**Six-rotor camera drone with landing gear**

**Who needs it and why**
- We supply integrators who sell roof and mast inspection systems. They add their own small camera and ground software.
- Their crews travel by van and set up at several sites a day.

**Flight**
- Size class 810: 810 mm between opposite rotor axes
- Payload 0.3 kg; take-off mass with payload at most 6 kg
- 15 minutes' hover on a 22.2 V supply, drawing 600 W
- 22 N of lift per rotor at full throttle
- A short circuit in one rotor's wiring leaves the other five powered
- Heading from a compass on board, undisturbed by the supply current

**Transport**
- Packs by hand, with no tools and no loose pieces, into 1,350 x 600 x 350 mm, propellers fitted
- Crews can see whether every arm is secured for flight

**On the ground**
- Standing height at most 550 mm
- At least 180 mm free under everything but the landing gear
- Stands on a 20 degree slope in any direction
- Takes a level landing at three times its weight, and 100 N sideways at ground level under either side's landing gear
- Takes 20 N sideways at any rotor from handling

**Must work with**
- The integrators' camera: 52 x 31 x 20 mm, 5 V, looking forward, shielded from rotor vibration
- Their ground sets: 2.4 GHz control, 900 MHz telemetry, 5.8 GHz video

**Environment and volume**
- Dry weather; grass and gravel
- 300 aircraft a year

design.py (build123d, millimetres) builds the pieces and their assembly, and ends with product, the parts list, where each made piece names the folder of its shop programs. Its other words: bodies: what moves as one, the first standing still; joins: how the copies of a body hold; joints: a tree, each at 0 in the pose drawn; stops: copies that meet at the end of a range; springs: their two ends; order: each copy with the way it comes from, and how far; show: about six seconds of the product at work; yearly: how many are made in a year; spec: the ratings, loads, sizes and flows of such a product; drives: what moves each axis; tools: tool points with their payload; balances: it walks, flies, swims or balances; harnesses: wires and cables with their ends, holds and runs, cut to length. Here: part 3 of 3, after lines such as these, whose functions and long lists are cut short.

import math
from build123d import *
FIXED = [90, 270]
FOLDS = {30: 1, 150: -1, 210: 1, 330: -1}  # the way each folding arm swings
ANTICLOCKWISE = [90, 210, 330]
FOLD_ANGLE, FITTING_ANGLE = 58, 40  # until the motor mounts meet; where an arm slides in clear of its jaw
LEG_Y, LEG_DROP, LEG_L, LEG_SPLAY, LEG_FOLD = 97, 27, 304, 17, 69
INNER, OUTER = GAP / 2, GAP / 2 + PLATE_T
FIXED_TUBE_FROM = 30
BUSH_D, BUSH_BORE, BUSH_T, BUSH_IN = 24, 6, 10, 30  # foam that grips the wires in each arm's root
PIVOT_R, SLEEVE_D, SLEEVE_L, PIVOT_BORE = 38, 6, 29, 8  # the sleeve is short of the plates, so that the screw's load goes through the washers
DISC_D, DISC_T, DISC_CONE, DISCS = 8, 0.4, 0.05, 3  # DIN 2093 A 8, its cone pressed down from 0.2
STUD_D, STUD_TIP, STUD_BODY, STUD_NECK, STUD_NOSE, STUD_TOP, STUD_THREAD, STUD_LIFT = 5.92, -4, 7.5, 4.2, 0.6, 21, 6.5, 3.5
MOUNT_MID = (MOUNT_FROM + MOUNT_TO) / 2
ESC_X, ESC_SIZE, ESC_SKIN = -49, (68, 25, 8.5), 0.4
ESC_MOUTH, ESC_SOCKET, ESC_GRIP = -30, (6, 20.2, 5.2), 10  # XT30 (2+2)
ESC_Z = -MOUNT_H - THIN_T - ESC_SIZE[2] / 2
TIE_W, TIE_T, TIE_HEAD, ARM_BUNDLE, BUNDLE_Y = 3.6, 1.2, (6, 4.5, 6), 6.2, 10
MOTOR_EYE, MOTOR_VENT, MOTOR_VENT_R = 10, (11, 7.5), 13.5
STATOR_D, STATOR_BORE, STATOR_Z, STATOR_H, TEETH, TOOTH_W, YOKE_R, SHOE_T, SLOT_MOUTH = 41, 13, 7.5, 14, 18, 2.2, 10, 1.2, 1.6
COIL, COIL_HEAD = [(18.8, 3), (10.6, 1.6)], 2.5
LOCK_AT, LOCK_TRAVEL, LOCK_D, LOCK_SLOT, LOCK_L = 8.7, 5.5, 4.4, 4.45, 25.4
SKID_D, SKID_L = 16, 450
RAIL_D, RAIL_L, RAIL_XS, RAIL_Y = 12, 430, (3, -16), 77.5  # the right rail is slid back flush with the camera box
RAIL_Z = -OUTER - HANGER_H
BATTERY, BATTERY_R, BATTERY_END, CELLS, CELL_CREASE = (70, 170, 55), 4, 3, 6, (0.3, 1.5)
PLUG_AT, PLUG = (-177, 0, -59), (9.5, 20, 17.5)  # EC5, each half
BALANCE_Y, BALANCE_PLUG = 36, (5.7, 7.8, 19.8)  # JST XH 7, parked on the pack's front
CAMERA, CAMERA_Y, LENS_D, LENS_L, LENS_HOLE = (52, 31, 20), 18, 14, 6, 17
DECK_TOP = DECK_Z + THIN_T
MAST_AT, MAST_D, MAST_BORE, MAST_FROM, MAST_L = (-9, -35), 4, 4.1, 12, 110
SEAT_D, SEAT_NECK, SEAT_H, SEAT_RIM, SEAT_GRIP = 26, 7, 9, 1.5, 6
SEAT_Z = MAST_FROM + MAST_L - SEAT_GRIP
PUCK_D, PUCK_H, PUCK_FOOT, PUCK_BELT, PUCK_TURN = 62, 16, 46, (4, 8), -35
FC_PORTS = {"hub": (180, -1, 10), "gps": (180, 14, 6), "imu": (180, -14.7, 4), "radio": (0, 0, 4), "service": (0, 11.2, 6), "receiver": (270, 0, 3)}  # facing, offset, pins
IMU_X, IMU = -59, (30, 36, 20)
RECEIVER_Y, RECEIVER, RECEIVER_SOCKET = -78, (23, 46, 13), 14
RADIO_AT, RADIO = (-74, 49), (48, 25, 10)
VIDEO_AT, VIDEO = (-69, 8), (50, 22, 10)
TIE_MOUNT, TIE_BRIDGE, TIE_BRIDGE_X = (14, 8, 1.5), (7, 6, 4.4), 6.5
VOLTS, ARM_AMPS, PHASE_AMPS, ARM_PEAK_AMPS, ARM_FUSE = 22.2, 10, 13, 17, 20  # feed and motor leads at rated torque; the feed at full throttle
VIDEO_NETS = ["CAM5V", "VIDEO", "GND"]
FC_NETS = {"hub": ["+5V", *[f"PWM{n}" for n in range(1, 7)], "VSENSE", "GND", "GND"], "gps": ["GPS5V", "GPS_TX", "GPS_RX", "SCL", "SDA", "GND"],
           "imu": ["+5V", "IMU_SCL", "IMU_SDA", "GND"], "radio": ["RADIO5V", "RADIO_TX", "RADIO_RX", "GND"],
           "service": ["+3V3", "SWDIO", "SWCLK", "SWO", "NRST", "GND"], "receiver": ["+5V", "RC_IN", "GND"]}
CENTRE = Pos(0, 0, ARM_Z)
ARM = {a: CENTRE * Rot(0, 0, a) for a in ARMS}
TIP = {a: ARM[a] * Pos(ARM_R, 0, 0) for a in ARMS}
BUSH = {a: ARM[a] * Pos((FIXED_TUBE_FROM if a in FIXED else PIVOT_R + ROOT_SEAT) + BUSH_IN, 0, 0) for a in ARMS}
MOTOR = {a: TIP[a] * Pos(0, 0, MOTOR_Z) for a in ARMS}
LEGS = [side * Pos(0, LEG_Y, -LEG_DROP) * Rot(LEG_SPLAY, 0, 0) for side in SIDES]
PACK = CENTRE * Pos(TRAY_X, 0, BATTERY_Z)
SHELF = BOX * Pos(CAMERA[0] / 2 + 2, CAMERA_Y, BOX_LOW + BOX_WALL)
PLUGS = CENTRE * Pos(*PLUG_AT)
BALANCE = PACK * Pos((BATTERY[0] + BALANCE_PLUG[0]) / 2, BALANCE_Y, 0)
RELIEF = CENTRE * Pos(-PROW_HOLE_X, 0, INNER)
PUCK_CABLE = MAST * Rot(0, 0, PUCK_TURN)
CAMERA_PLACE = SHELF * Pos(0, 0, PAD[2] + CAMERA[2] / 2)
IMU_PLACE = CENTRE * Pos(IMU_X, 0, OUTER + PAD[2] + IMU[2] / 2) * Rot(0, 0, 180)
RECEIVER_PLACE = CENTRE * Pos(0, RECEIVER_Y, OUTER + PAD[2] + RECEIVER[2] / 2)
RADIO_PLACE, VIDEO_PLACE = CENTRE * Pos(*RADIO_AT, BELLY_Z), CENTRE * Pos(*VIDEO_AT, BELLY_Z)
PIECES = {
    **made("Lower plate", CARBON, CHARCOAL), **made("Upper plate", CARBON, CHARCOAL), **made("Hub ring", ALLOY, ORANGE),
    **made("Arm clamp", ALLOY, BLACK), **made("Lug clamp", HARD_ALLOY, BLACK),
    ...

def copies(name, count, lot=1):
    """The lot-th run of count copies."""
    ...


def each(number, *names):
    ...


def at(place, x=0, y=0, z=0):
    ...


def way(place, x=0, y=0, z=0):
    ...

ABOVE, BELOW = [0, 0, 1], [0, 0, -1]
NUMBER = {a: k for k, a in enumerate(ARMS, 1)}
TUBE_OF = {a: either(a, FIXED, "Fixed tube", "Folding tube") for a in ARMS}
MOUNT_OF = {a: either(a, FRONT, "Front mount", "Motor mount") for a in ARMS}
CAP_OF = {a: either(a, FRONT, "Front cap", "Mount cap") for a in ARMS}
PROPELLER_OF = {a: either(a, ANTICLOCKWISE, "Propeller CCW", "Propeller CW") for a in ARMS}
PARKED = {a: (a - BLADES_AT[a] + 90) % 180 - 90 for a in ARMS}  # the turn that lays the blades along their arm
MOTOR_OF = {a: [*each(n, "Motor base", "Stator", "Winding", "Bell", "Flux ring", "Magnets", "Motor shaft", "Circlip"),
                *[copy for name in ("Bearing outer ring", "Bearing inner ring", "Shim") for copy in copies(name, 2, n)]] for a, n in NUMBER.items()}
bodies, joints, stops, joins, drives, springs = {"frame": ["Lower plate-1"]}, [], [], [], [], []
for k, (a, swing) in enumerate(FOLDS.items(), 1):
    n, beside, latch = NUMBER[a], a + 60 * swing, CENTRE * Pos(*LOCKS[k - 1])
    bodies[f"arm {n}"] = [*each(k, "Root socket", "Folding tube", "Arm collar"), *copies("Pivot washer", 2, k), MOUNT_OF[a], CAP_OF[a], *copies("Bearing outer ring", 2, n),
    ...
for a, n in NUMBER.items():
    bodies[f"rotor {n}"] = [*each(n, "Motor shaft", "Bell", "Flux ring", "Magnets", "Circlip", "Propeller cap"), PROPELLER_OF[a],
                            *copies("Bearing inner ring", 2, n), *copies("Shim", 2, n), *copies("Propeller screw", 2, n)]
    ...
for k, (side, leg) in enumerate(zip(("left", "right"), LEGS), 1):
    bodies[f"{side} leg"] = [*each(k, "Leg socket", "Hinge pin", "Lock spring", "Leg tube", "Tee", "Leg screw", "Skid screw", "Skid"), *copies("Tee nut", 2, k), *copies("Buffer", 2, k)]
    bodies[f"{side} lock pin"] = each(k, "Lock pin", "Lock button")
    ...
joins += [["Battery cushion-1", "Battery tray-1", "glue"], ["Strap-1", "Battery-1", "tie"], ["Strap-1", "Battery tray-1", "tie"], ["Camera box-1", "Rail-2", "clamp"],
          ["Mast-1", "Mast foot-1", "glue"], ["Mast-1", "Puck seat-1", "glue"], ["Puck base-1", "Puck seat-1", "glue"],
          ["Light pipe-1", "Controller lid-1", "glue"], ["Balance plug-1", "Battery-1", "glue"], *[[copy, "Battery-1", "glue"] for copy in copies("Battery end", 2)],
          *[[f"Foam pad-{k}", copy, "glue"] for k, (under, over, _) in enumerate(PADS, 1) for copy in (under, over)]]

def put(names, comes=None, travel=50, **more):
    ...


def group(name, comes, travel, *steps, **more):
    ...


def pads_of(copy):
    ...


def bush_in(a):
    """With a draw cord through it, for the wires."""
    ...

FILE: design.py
# The hub's leads are soldered first, on the bench, with the bare board on a preheater and both its faces open to the iron.
# Two vee blocks carry the fixed tubes until their clamps are bolted; nothing else goes on the arms before the centre is tight.
order = [put("Power hub-1"), put("Main plug-1", BELOW),
         *group("lower deck", BELOW, 50, put("Lower plate-1"), put("Window edging-1", ABOVE, 10), put(copies("Hanger", 4), BELOW), put(copies("Hanger screw", 8), ABOVE),
                put(copies("Grommet", 4), [1, 0, 0], 15), put(copies("Arm jaw", 4), ABOVE), put(copies("Jaw screw", 8), BELOW), put(copies("Hub spacer", 2), ABOVE)),
         put(copies("Hub screw", 2), BELOW), put(copies("Hub nut", 2), ABOVE),
         put([*copies("Arm clamp", 2), *copies("Lug clamp", 2)], ABOVE), put(copies("Fixed tube", 2), ABOVE), put(copies("Arm clamp", 8)[2:], ABOVE),
         *[bush_in(a) for a in FIXED],
         *group("upper deck", ABOVE, 50, put("Upper plate-1"), put("Window edging-2", ABOVE, 10), put(copies("Deck post", 4), ABOVE), put(copies("Deck screw", 4), BELOW),
                put("Tie mount-1", BELOW), put("Tie mount screw-1", BELOW), put("Tie mount nut-1", ABOVE)),
         put(copies("Jaw screw", 8, 2), ABOVE), put("Hub ring-1", ABOVE), put(copies("Clamp screw", 12), BELOW), put(copies("Clamp nut", 12), ABOVE)]
# Socket and collar are bonded on a jig whose two upright pins clock them. The arm slides in between the plates partly folded, and is bolted at once.
for k, (a, swing) in enumerate(FOLDS.items(), 1):
    order += [*group(f"arm root {k}", way(ARM[a] * Rot(0, 0, swing * FITTING_ANGLE), x=1), 90,
                     put(TUBE_OF[a]), bush_in(a), put(f"Arm collar-{k}", way(ARM[a], x=-1)), put(f"Root socket-{k}", way(ARM[a], x=-1)),
                     put(f"Pivot washer-{2 * k - 1}", BELOW), put(f"Pivot washer-{2 * k}", ABOVE), put(f"Pivot sleeve-{k}", ABOVE),
                     turn={"at": at(ARM[a], PIVOT_R), "axis": [0, 0, swing], "angle": FITTING_ANGLE}),
              *[put(copy, ABOVE) for copy in copies("Disc spring", DISCS, k)], put(f"Pivot screw-{k}", ABOVE), put(f"Pivot nut-{k}", BELOW),
              put(f"Latch spring-{k}", BELOW), put(f"Lock stud-{k}", BELOW), put(f"Lock lever-{k}", ABOVE)]
# Each mount is levelled against the upper plate before its cap is tightened.
for a, n in NUMBER.items():
    order += [put(MOUNT_OF[a], BELOW), put(CAP_OF[a], ABOVE), put(copies("Cap screw", 4, n), ABOVE), put(f"ESC plate-{n}", BELOW),
              put(copies("ESC plate screw", 4, n), BELOW), put(each(n, "Speed controller", "ESC sleeve"), BELOW),
              put(f"ESC plug-{n}", way(ARM[a], x=-1), 20), put(f"ESC tie-{n}", in_place="tied"),
              *group(f"motor {n}", ABOVE, 50, put(f"Motor plate-{n}"), put(MOTOR_OF[a], ABOVE), put(copies("Motor screw", 4, n), BELOW)),
              put(copies("Nose screw", 4, n), ABOVE)]
for k, leg in enumerate(LEGS, 1):
    ahead, behind, outside, inside = way(leg, x=1), way(leg, x=-1), way(leg, y=1), way(leg, y=-1)
    order += [*group(f"leg {k}", way(leg, z=-1), 40, put(f"Leg socket-{k}"), put(f"Lock spring-{k}", way(leg, z=1)), put(f"Lock pin-{k}", ahead),
                     put(f"Lock button-{k}", behind), put(f"Leg tube-{k}", way(leg, z=-1)), put(f"Tee-{k}", way(leg, z=-1)), put(f"Skid-{k}", ahead, SKID_L),
                     put(each(k, "Leg screw", "Skid screw"), outside), put(copies("Tee nut", 2, k), inside),
                     put(f"Buffer-{2 * k - 1}", ahead), put(f"Buffer-{2 * k}", behind)),
              put(f"Hinge pin-{k}", ahead, 30)]
order += [*group("deck", ABOVE, 50, put("Deck-1"), put("Mast foot-1", ABOVE), put(copies("Deck screw", 4, 3), BELOW)), put(copies("Deck screw", 4, 2), ABOVE),
          put(pads_of("Controller case-1"), ABOVE),
          *group("controller", ABOVE, 50, put("Controller case-1"), put("Controller board-1", ABOVE), put("Controller lid-1", ABOVE),
                 put(copies("Case screw", 4), BELOW), put("Light pipe-1", ABOVE)),
          put([*pads_of("Inertial unit-1"), *pads_of("Receiver-1")], ABOVE), put(["Inertial unit-1", "Receiver-1"], ABOVE),
          put([*pads_of("Telemetry radio-1"), *pads_of("Video transmitter-1")], BELOW, 10),
          put(["Telemetry radio-1", "Whip aerial-1"], BELOW), put(["Video transmitter-1", "Dome aerial-1"], BELOW),
          *group("tray", BELOW, 50, put("Battery tray-1"), put(copies("Hanger", 4, 2), ABOVE), put(copies("Hanger screw", 8, 2), BELOW),
                 put(copies("Grommet", 4, 2), [1, 0, 0], 15), put("Battery cushion-1", BELOW)),
          put(copies("Rail", 2), [1, 0, 0], RAIL_L),
          *group("payload", [1, 0, 0], 100, put("Camera box-1"), put(pads_of("Camera-1"), ABOVE, 20), put("Camera-1", [-1, 0, 0], 70), put("Box screw-1", ABOVE)),
          put("Mast-1", ABOVE), put("Puck seat-1", ABOVE), put(["Puck base-1", "Puck dome-1"], ABOVE),
          put(["Battery-1", *copies("Battery end", 2)], BELOW, 80), put("Strap-1", in_place="tied"), put("Balance plug-1", [1, 0, 0], 20), put("Battery plug-1", BELOW),
          put(list(PROPELLER_OF.values()), ABOVE), put(copies("Propeller cap", 6), ABOVE), put(copies("Propeller screw", 12), ABOVE)]

# ---------------------------------------------------------------- Wiring
# VBAT, 22.2 V: battery > EC5 plug, which is the isolator > AWG8 silicone (68 A) > power hub. 26 A in loaded hover, 60 A at rated torque, 102 A for seconds.
# ARMn: VBAT behind a 20 A fuse on top of the hub, so that a shorted arm drops out and five fly on. Feed and motor leads are AWG16 silicone (21.7 A).
# The main lead has no fuse, and the flight pack no protection circuit, which would cut all motors aloft: the controller lands on low VSENSE,
# and the charger reaches each cell through "Balance lead".
# +5V, 0.5 A: diode and 1 A fuse on VBAT > the hub's first converter > flight controller, receiver and inertial unit; puck and telemetry radio each behind a 0.2 A resettable fuse.
# On the bench the controller's USB port feeds +5V, and that diode leaves VBAT and the speed controllers dead.
# CAM5V, 0.6 A: its own 1 A fuse on VBAT > the second converter > 1 A fuse > camera and video transmitter, whose faults leave +5V alone.
# +3V3, 0.1 A: the flight controller's regulator > processor and barometer.
# Motor n: speed controller n (40 A) by "Motor leads n". "Arm n" brings it ARMn, and PWMn from the processor by way of "Hub link".
# The fine black wire of "Arm n" ends at the controller's optocoupler, apart from its power ground, and carries no motor current.
# Satellite receiver and compass: "Puck". Gyroscopes and accelerometers: "Inertial unit". Battery voltage: VSENSE in "Hub link".
# Stop: the pilot disarms through "Receiver", and a speed controller cuts out without its pulses. There are no brakes or encoders.
FEED, PHASE, MAIN, SIGNAL = (f"AWG{size} silicone" for size in (16, 16, 8, 28))
FORE, AFT, LEFT = (1, 0, 0), (-1, 0, 0), (0, 1, 0)


def end(copy, by, place, point, out, row=LEFT, **more):
    return {"on": copy, "by": by, "at": at(place, *point), "out": way(place, *out), "row": way(place, *row), **more}


def hold(place, point, along=FORE, **how):
    return {**how, "at": at(place, *point), "along": way(place, *along)}


def led(place, *points):
    return [at(place, *point) for point in points]


def inline(copy, side, mate):
    """A half of the battery plug, which hangs on its leads."""
    return end(mate, "XT90", PLUGS, (0, 0, side * PLUG[2]), (0, 0, side), drawn=copy, amps=120, mm2=10)


def on_hub(number, **more):
    return {"board": "Power hub-1", "ref": f"J{number}", "out": ABOVE, **more}


def on_controller(name, **more):
    return {"board": "Controller board-1", "ref": f"J{list(FC_PORTS).index(name) + 1}", "keyed": "label", **more}


def on_module(name, place, size, pins, aside=0):
    return end(f"{name}-1", f"JST GH {pins}", place, (size[0] / 2, aside, 0), FORE, keyed="label")


def lead(name, first, second, nets, amps, run, holds=None, cover="twisted", **more):
    """Fine wires from pin to pin."""
    colours = {nets[0]: "red", "GND": "black"}
    wires = [[net, f"a.{k}", f"b.{k}", f"{SIGNAL} {colours.get(net, 'brown')}", amps if net in colours else 0.01] for k, net in enumerate(nets, 1)]
    return {"name": name, "ends": {"a": first, "b": second}, "holds": holds or {}, "runs": [{"via": ["a", *run, "b"], "cover": cover}], "wires": wires, **more}


harnesses = []
for a, n in NUMBER.items():
    relief, from_hub = {"bush": hold(BUSH[a], (BUSH_T / 2, 0, 0), by=f"Wire bush-{n}")}, [56, *led(ARM[a], (FIXED_TUBE_FROM, 0, 3)), "bush", 386]
    if a in FOLDS:  # so that folding doesn't bend the solder joints; "tape" is lacing tape, knotted crosswise round sleeve and wires
        relief["pivot"] = hold(ARM[a], (PIVOT_R - 1.6, 6.1 * FOLDS[a], 3.5), (1, 0.27 * FOLDS[a], 0), by="tape", on=f"Pivot sleeve-{list(FOLDS).index(a) + 1}")
        from_hub = [22, "pivot", 55, "bush", 362]
    harnesses += [
        {"name": f"Arm {n}", "after": f"ESC tie-{n}",
         "ends": {"hub": on_hub(n + 1, after="Power hub-1"),
                  "esc": end(f"Speed controller-{n}", "XT30 4", TIP[a], (ESC_X + ESC_MOUTH - ESC_GRIP, 0, ESC_Z), AFT, drawn=f"ESC plug-{n}", fitted_in_place=True)},
         "holds": {"tie": hold(TIP[a], (MOUNT_MID, BUNDLE_Y, ESC_Z - (ESC_SIZE[2] + ARM_BUNDLE) / 2), AFT, by=f"ESC tie-{n}"), **relief},
         "runs": [{"via": ["hub", *from_hub, *led(TIP[a], (-260, 0, -4), (-60, 0, -4), (-24, 3, -4), (-11, 7, -12), (-9, 10, -21), (-18, 13, -28)), "tie",
                           75, *led(TIP[a], (-62, 13, -29), (-84, 17, -31), (-99, 11, -27)), "esc"], "cover": "sleeve"}],
         "wires": [[f"ARM{n}", "hub.1", "esc.1", f"{FEED} red", ARM_AMPS], ["GND", "hub.2", "esc.4", f"{FEED} black", ARM_AMPS],
                   [f"PWM{n}", "hub.3", "esc.2", f"{SIGNAL} white", 0.01], ["GND", "hub.4", "esc.3", f"{SIGNAL} black", 0.01]]},
        {"name": f"Motor leads {n}", "after": f"@motor {n}",
         "ends": {"motor": end(f"Winding-{n}", "lead", MOTOR[a], (0, -MOTOR_VENT_R, STATOR_Z - COIL_HEAD), BELOW, FORE, pitch=2.9),
                  "esc": end(f"Speed controller-{n}", "bullet", TIP[a], (ESC_X + ESC_SIZE[0] / 2, -4, ESC_Z), FORE, pitch=4.5)},
         "holds": {"under": hold(TIP[a], (0.7, -MOTOR_VENT_R, -2.5), (0.25, 0, -1))},
         "runs": [{"via": ["motor", 12.1, "under"], "cover": "sleeve"}, ["under", 54, *led(TIP[a], (6, -17, -15), (17, -17, -21), (17, -5, -22)), "esc"]],
         "wires": [[f"{phase}{n}", f"motor.{k}", f"esc.{k}", f"{PHASE} {colour}", PHASE_AMPS] for k, (phase, colour) in enumerate(zip("UVW", ("red", "black", "brown")), 1)]}]
for k, side in enumerate((1, -1), 1):
    harnesses.append({"name": f"Receiver aerial {k}", "after": "Receiver-1",
                      "ends": {"a": end("Receiver-1", "lead", RECEIVER_PLACE, (5 * side, -RECEIVER[1] / 2, 0), (0, -1, 0), FORE),
                               "tip": {"by": "open", "at": at(RECEIVER_PLACE, 34 * side, -RECEIVER[1] / 2 - 45, -5), "out": [-0.7 * side, 0.7, 0.1]}},
                      "runs": [["a", 55, "tip"]], "cables": [{"kind": "coax", "d": 1.1, "from": "a", "to": "tip"}]})
harnesses += [
    {"name": "Main lead", "after": "Main plug-1",
     "holds": {"tie": hold(RELIEF, (TIE_BRIDGE_X, 0, -TIE_BRIDGE[2] - 6.3), AFT, tie="Tie mount-1", after="@upper deck")},
     "ends": {"hub": on_hub(1), "plug": inline("Main plug-1", 1, "Battery plug-1")},
     "runs": [["hub", 47, *led(CENTRE, (-60, 0, 7)), "tie"],
              {"via": ["tie", 117, *led(CENTRE, (-130, 0, 0), (-165, 0, -17)), "plug"], "cover": "twisted"}],
     "wires": [["VBAT", "hub.1", "plug.1", f"{MAIN} red", 6 * ARM_AMPS], ["GND", "hub.2", "plug.2", f"{MAIN} black", 6 * ARM_AMPS]]},
    {"name": "Battery lead",
     "ends": {"plug": inline("Battery plug-1", -1, "Main plug-1"),
              "pack": end("Battery-1", "lead", PACK, (-BATTERY[0] / 2, BATTERY[1] / 2 - 7, 0), AFT, ABOVE, pitch=7)},
     "holds": {"bend": hold(PLUGS, (3, 4, -42), (1, 1, -1.5))},
     "runs": [{"via": ["plug", 26, "bend"], "cover": "ties"},
              {"via": ["bend", 162, *led(CENTRE, (-148, 27, -104), (-90, 66, -88)), "pack"], "cover": "twisted"}],
     "wires": [["VBAT", "pack.1", "plug.1", f"{MAIN} red", 6 * ARM_AMPS], ["GND", "pack.2", "plug.2", f"{MAIN} black", 6 * ARM_AMPS]]},
    {"name": "Balance lead",
     "ends": {"cells": end("Battery-1", "lead", PACK, (BATTERY[0] / 2, BATTERY[1] / 2 - 7, 0), FORE, ABOVE, pitch=1.8),
              "plug": end("Battery-1", f"JST XH {CELLS + 1}", BALANCE, (0, BALANCE_PLUG[1] / 2, 0), LEFT, ABOVE, drawn="Balance plug-1")},
     "runs": [["cells", 55, "plug"]],
     "wires": [[net, f"cells.{k}", f"plug.{k}", f"AWG22 silicone {'red' if net == 'VBAT' else 'black'}", 1]
               for k, net in enumerate(["GND", *[f"CELL{cell}" for cell in range(1, CELLS)], "VBAT"], 1)]},
    lead("Hub link", on_hub(8), on_controller("hub", after="@controller"), FC_NETS["hub"], 0.5, [50, *led(CENTRE, (-10, 0, 18), (-10, 0, 31))], cover="braid", after="Hub nut-1"),
    lead("Puck", end("Puck base-1", "lead", PUCK_CABLE * Rot(0, 0, 40), (PUCK_D / 2, 0, SEAT_Z + SEAT_H + sum(PUCK_BELT) / 2), FORE, pitch=1), on_controller("gps"), FC_NETS["gps"], 0.06,
         [92, *led(PUCK_CABLE, (29, 27, 126), (18, 25, 120), (2, 12, 118), (-6, 3, 106)), "top", 28.2, "low", 85, *led(PUCK_CABLE, (-12, 0, 42), (-22, 0, 26)), *led(CENTRE, (-14, -16, 38))],
         {name: hold(PUCK_CABLE, (-MAST_D / 2 - 2, 0, z), BELOW, tie="Mast-1") for name, z in (("top", 86), ("low", 58))}, "sleeve"),
    lead("Inertial unit", on_module("Inertial unit", IMU_PLACE, IMU, 4), on_controller("imu"), FC_NETS["imu"], 0.1,
         [90, *led(CENTRE, (-86, 10, 29), (-74, 24, 29), (-45, 23, 29)), "deck", 31], {"deck": hold(CENTRE, (-24, 18, DECK_TOP + 1.8), by="tape", on="Deck-1")}, "sleeve"),
    lead("Receiver", on_module("Receiver", RECEIVER_PLACE, RECEIVER, 3, RECEIVER_SOCKET), on_controller("receiver"), FC_NETS["receiver"], 0.1, [45, *led(CENTRE, (26, -56, 29))]),
    lead("Telemetry", on_controller("radio"), on_module("Telemetry radio", RADIO_PLACE, RADIO, 4), FC_NETS["radio"], 0.12,
         [135, *led(CENTRE, (66, 3, 31), (76, 6, 16), (76, 6, -16), (68, 20, -23)), "belly", 92],
         {"belly": hold(CENTRE, (42, 45, -OUTER - 1.8), AFT, by="tape", on="Lower plate-1")}, "sleeve", after="Telemetry radio-1"),
    lead("Video", on_hub(10, keyed="either socket serves"), on_module("Video transmitter", VIDEO_PLACE, VIDEO, 3), VIDEO_NETS, 0.3,
         [100, *led(CENTRE, (57, 4, 8), (69, 0, -2), (70, 0, -16), (58, 0, -24)), "belly", 68],
         {"belly": hold(CENTRE, (25, 3, -OUTER - 1.7), AFT, by="tape", on="Lower plate-1")}, "sleeve", after="Video transmitter-1"),
    lead("Camera", on_hub(9, keyed="either socket serves"), end("Camera-1", "SL 3", CAMERA_PLACE, (-CAMERA[0] / 2, 0, 0), AFT), VIDEO_NETS, 0.3,
         [125, *led(CENTRE, (58, -6, 8), (73, -7, -2), (77, -8, -16), (80, -25, -24), (84, -60, -28)), "rail", 65, *led(CENTRE, (110, -66, -48), (117, -61, -69))],
         {"rail": hold(CENTRE, (96, RAIL_D / 2 + 1.7 - RAIL_Y, RAIL_Z), tie="Rail-2")}, "red sleeve")]

# ---------------------------------------------------------------- Show
LOCK_PINS, LEG_FOLDS = [f"{side} leg lock" for side in ("left", "right")], [f"{side} leg fold" for side in ("left", "right")]
ARM_LOCKS, ARM_FOLDS = [f"arm lock {NUMBER[a]}" for a in FOLDS], [f"arm fold {NUMBER[a]}" for a in FOLDS]


def spin(turns):
    return {f"rotor {n}": PARKED[a] + 360 * turns * (1 if a in ANTICLOCKWISE else -1) for a, n in NUMBER.items()}


product = {
    "name": "Folding hexacopter 810 on T-skids",
    "yearly": 300,
    "pieces": PIECES, "bodies": bodies, "joins": joins, "joints": joints, "stops": stops, "springs": springs,
    "drives": drives, "balances": True,  # it flies; unpowered it stands on its skids
    "tools": [{"on": "Camera box-1", "at": at(SHELF), "payload_kg": 0.3}],
    "order": order, "harnesses": harnesses,
    "show": [{"move": spin(4), "seconds": 2, "steady": True},
             {"move": {**dict.fromkeys(ARM_LOCKS, STUD_LIFT), **dict.fromkeys(LOCK_PINS, LOCK_TRAVEL)}, "seconds": 0.4},
             {"move": {**dict.fromkeys(ARM_FOLDS, FOLD_ANGLE), **dict.fromkeys(LEG_FOLDS, LEG_FOLD)}, "seconds": 1.2},
             {"move": dict.fromkeys(ARM_FOLDS + LEG_FOLDS, 0), "seconds": 1.2},
             {"move": dict.fromkeys(ARM_LOCKS + LOCK_PINS, 0), "seconds": 0.4},
             {"move": spin(7), "seconds": 1.5, "steady": True}],
    "spec": {"grams": 4700, "size": [None, None, 499], "volts": 22.2, "watts": 600, "run_hours": 0.25,
             "loads": [{"on": f"Motor plate-{n}", "newtons": 22, "way": ABOVE, "at": at(MOTOR[a])} for a, n in NUMBER.items()]},
}
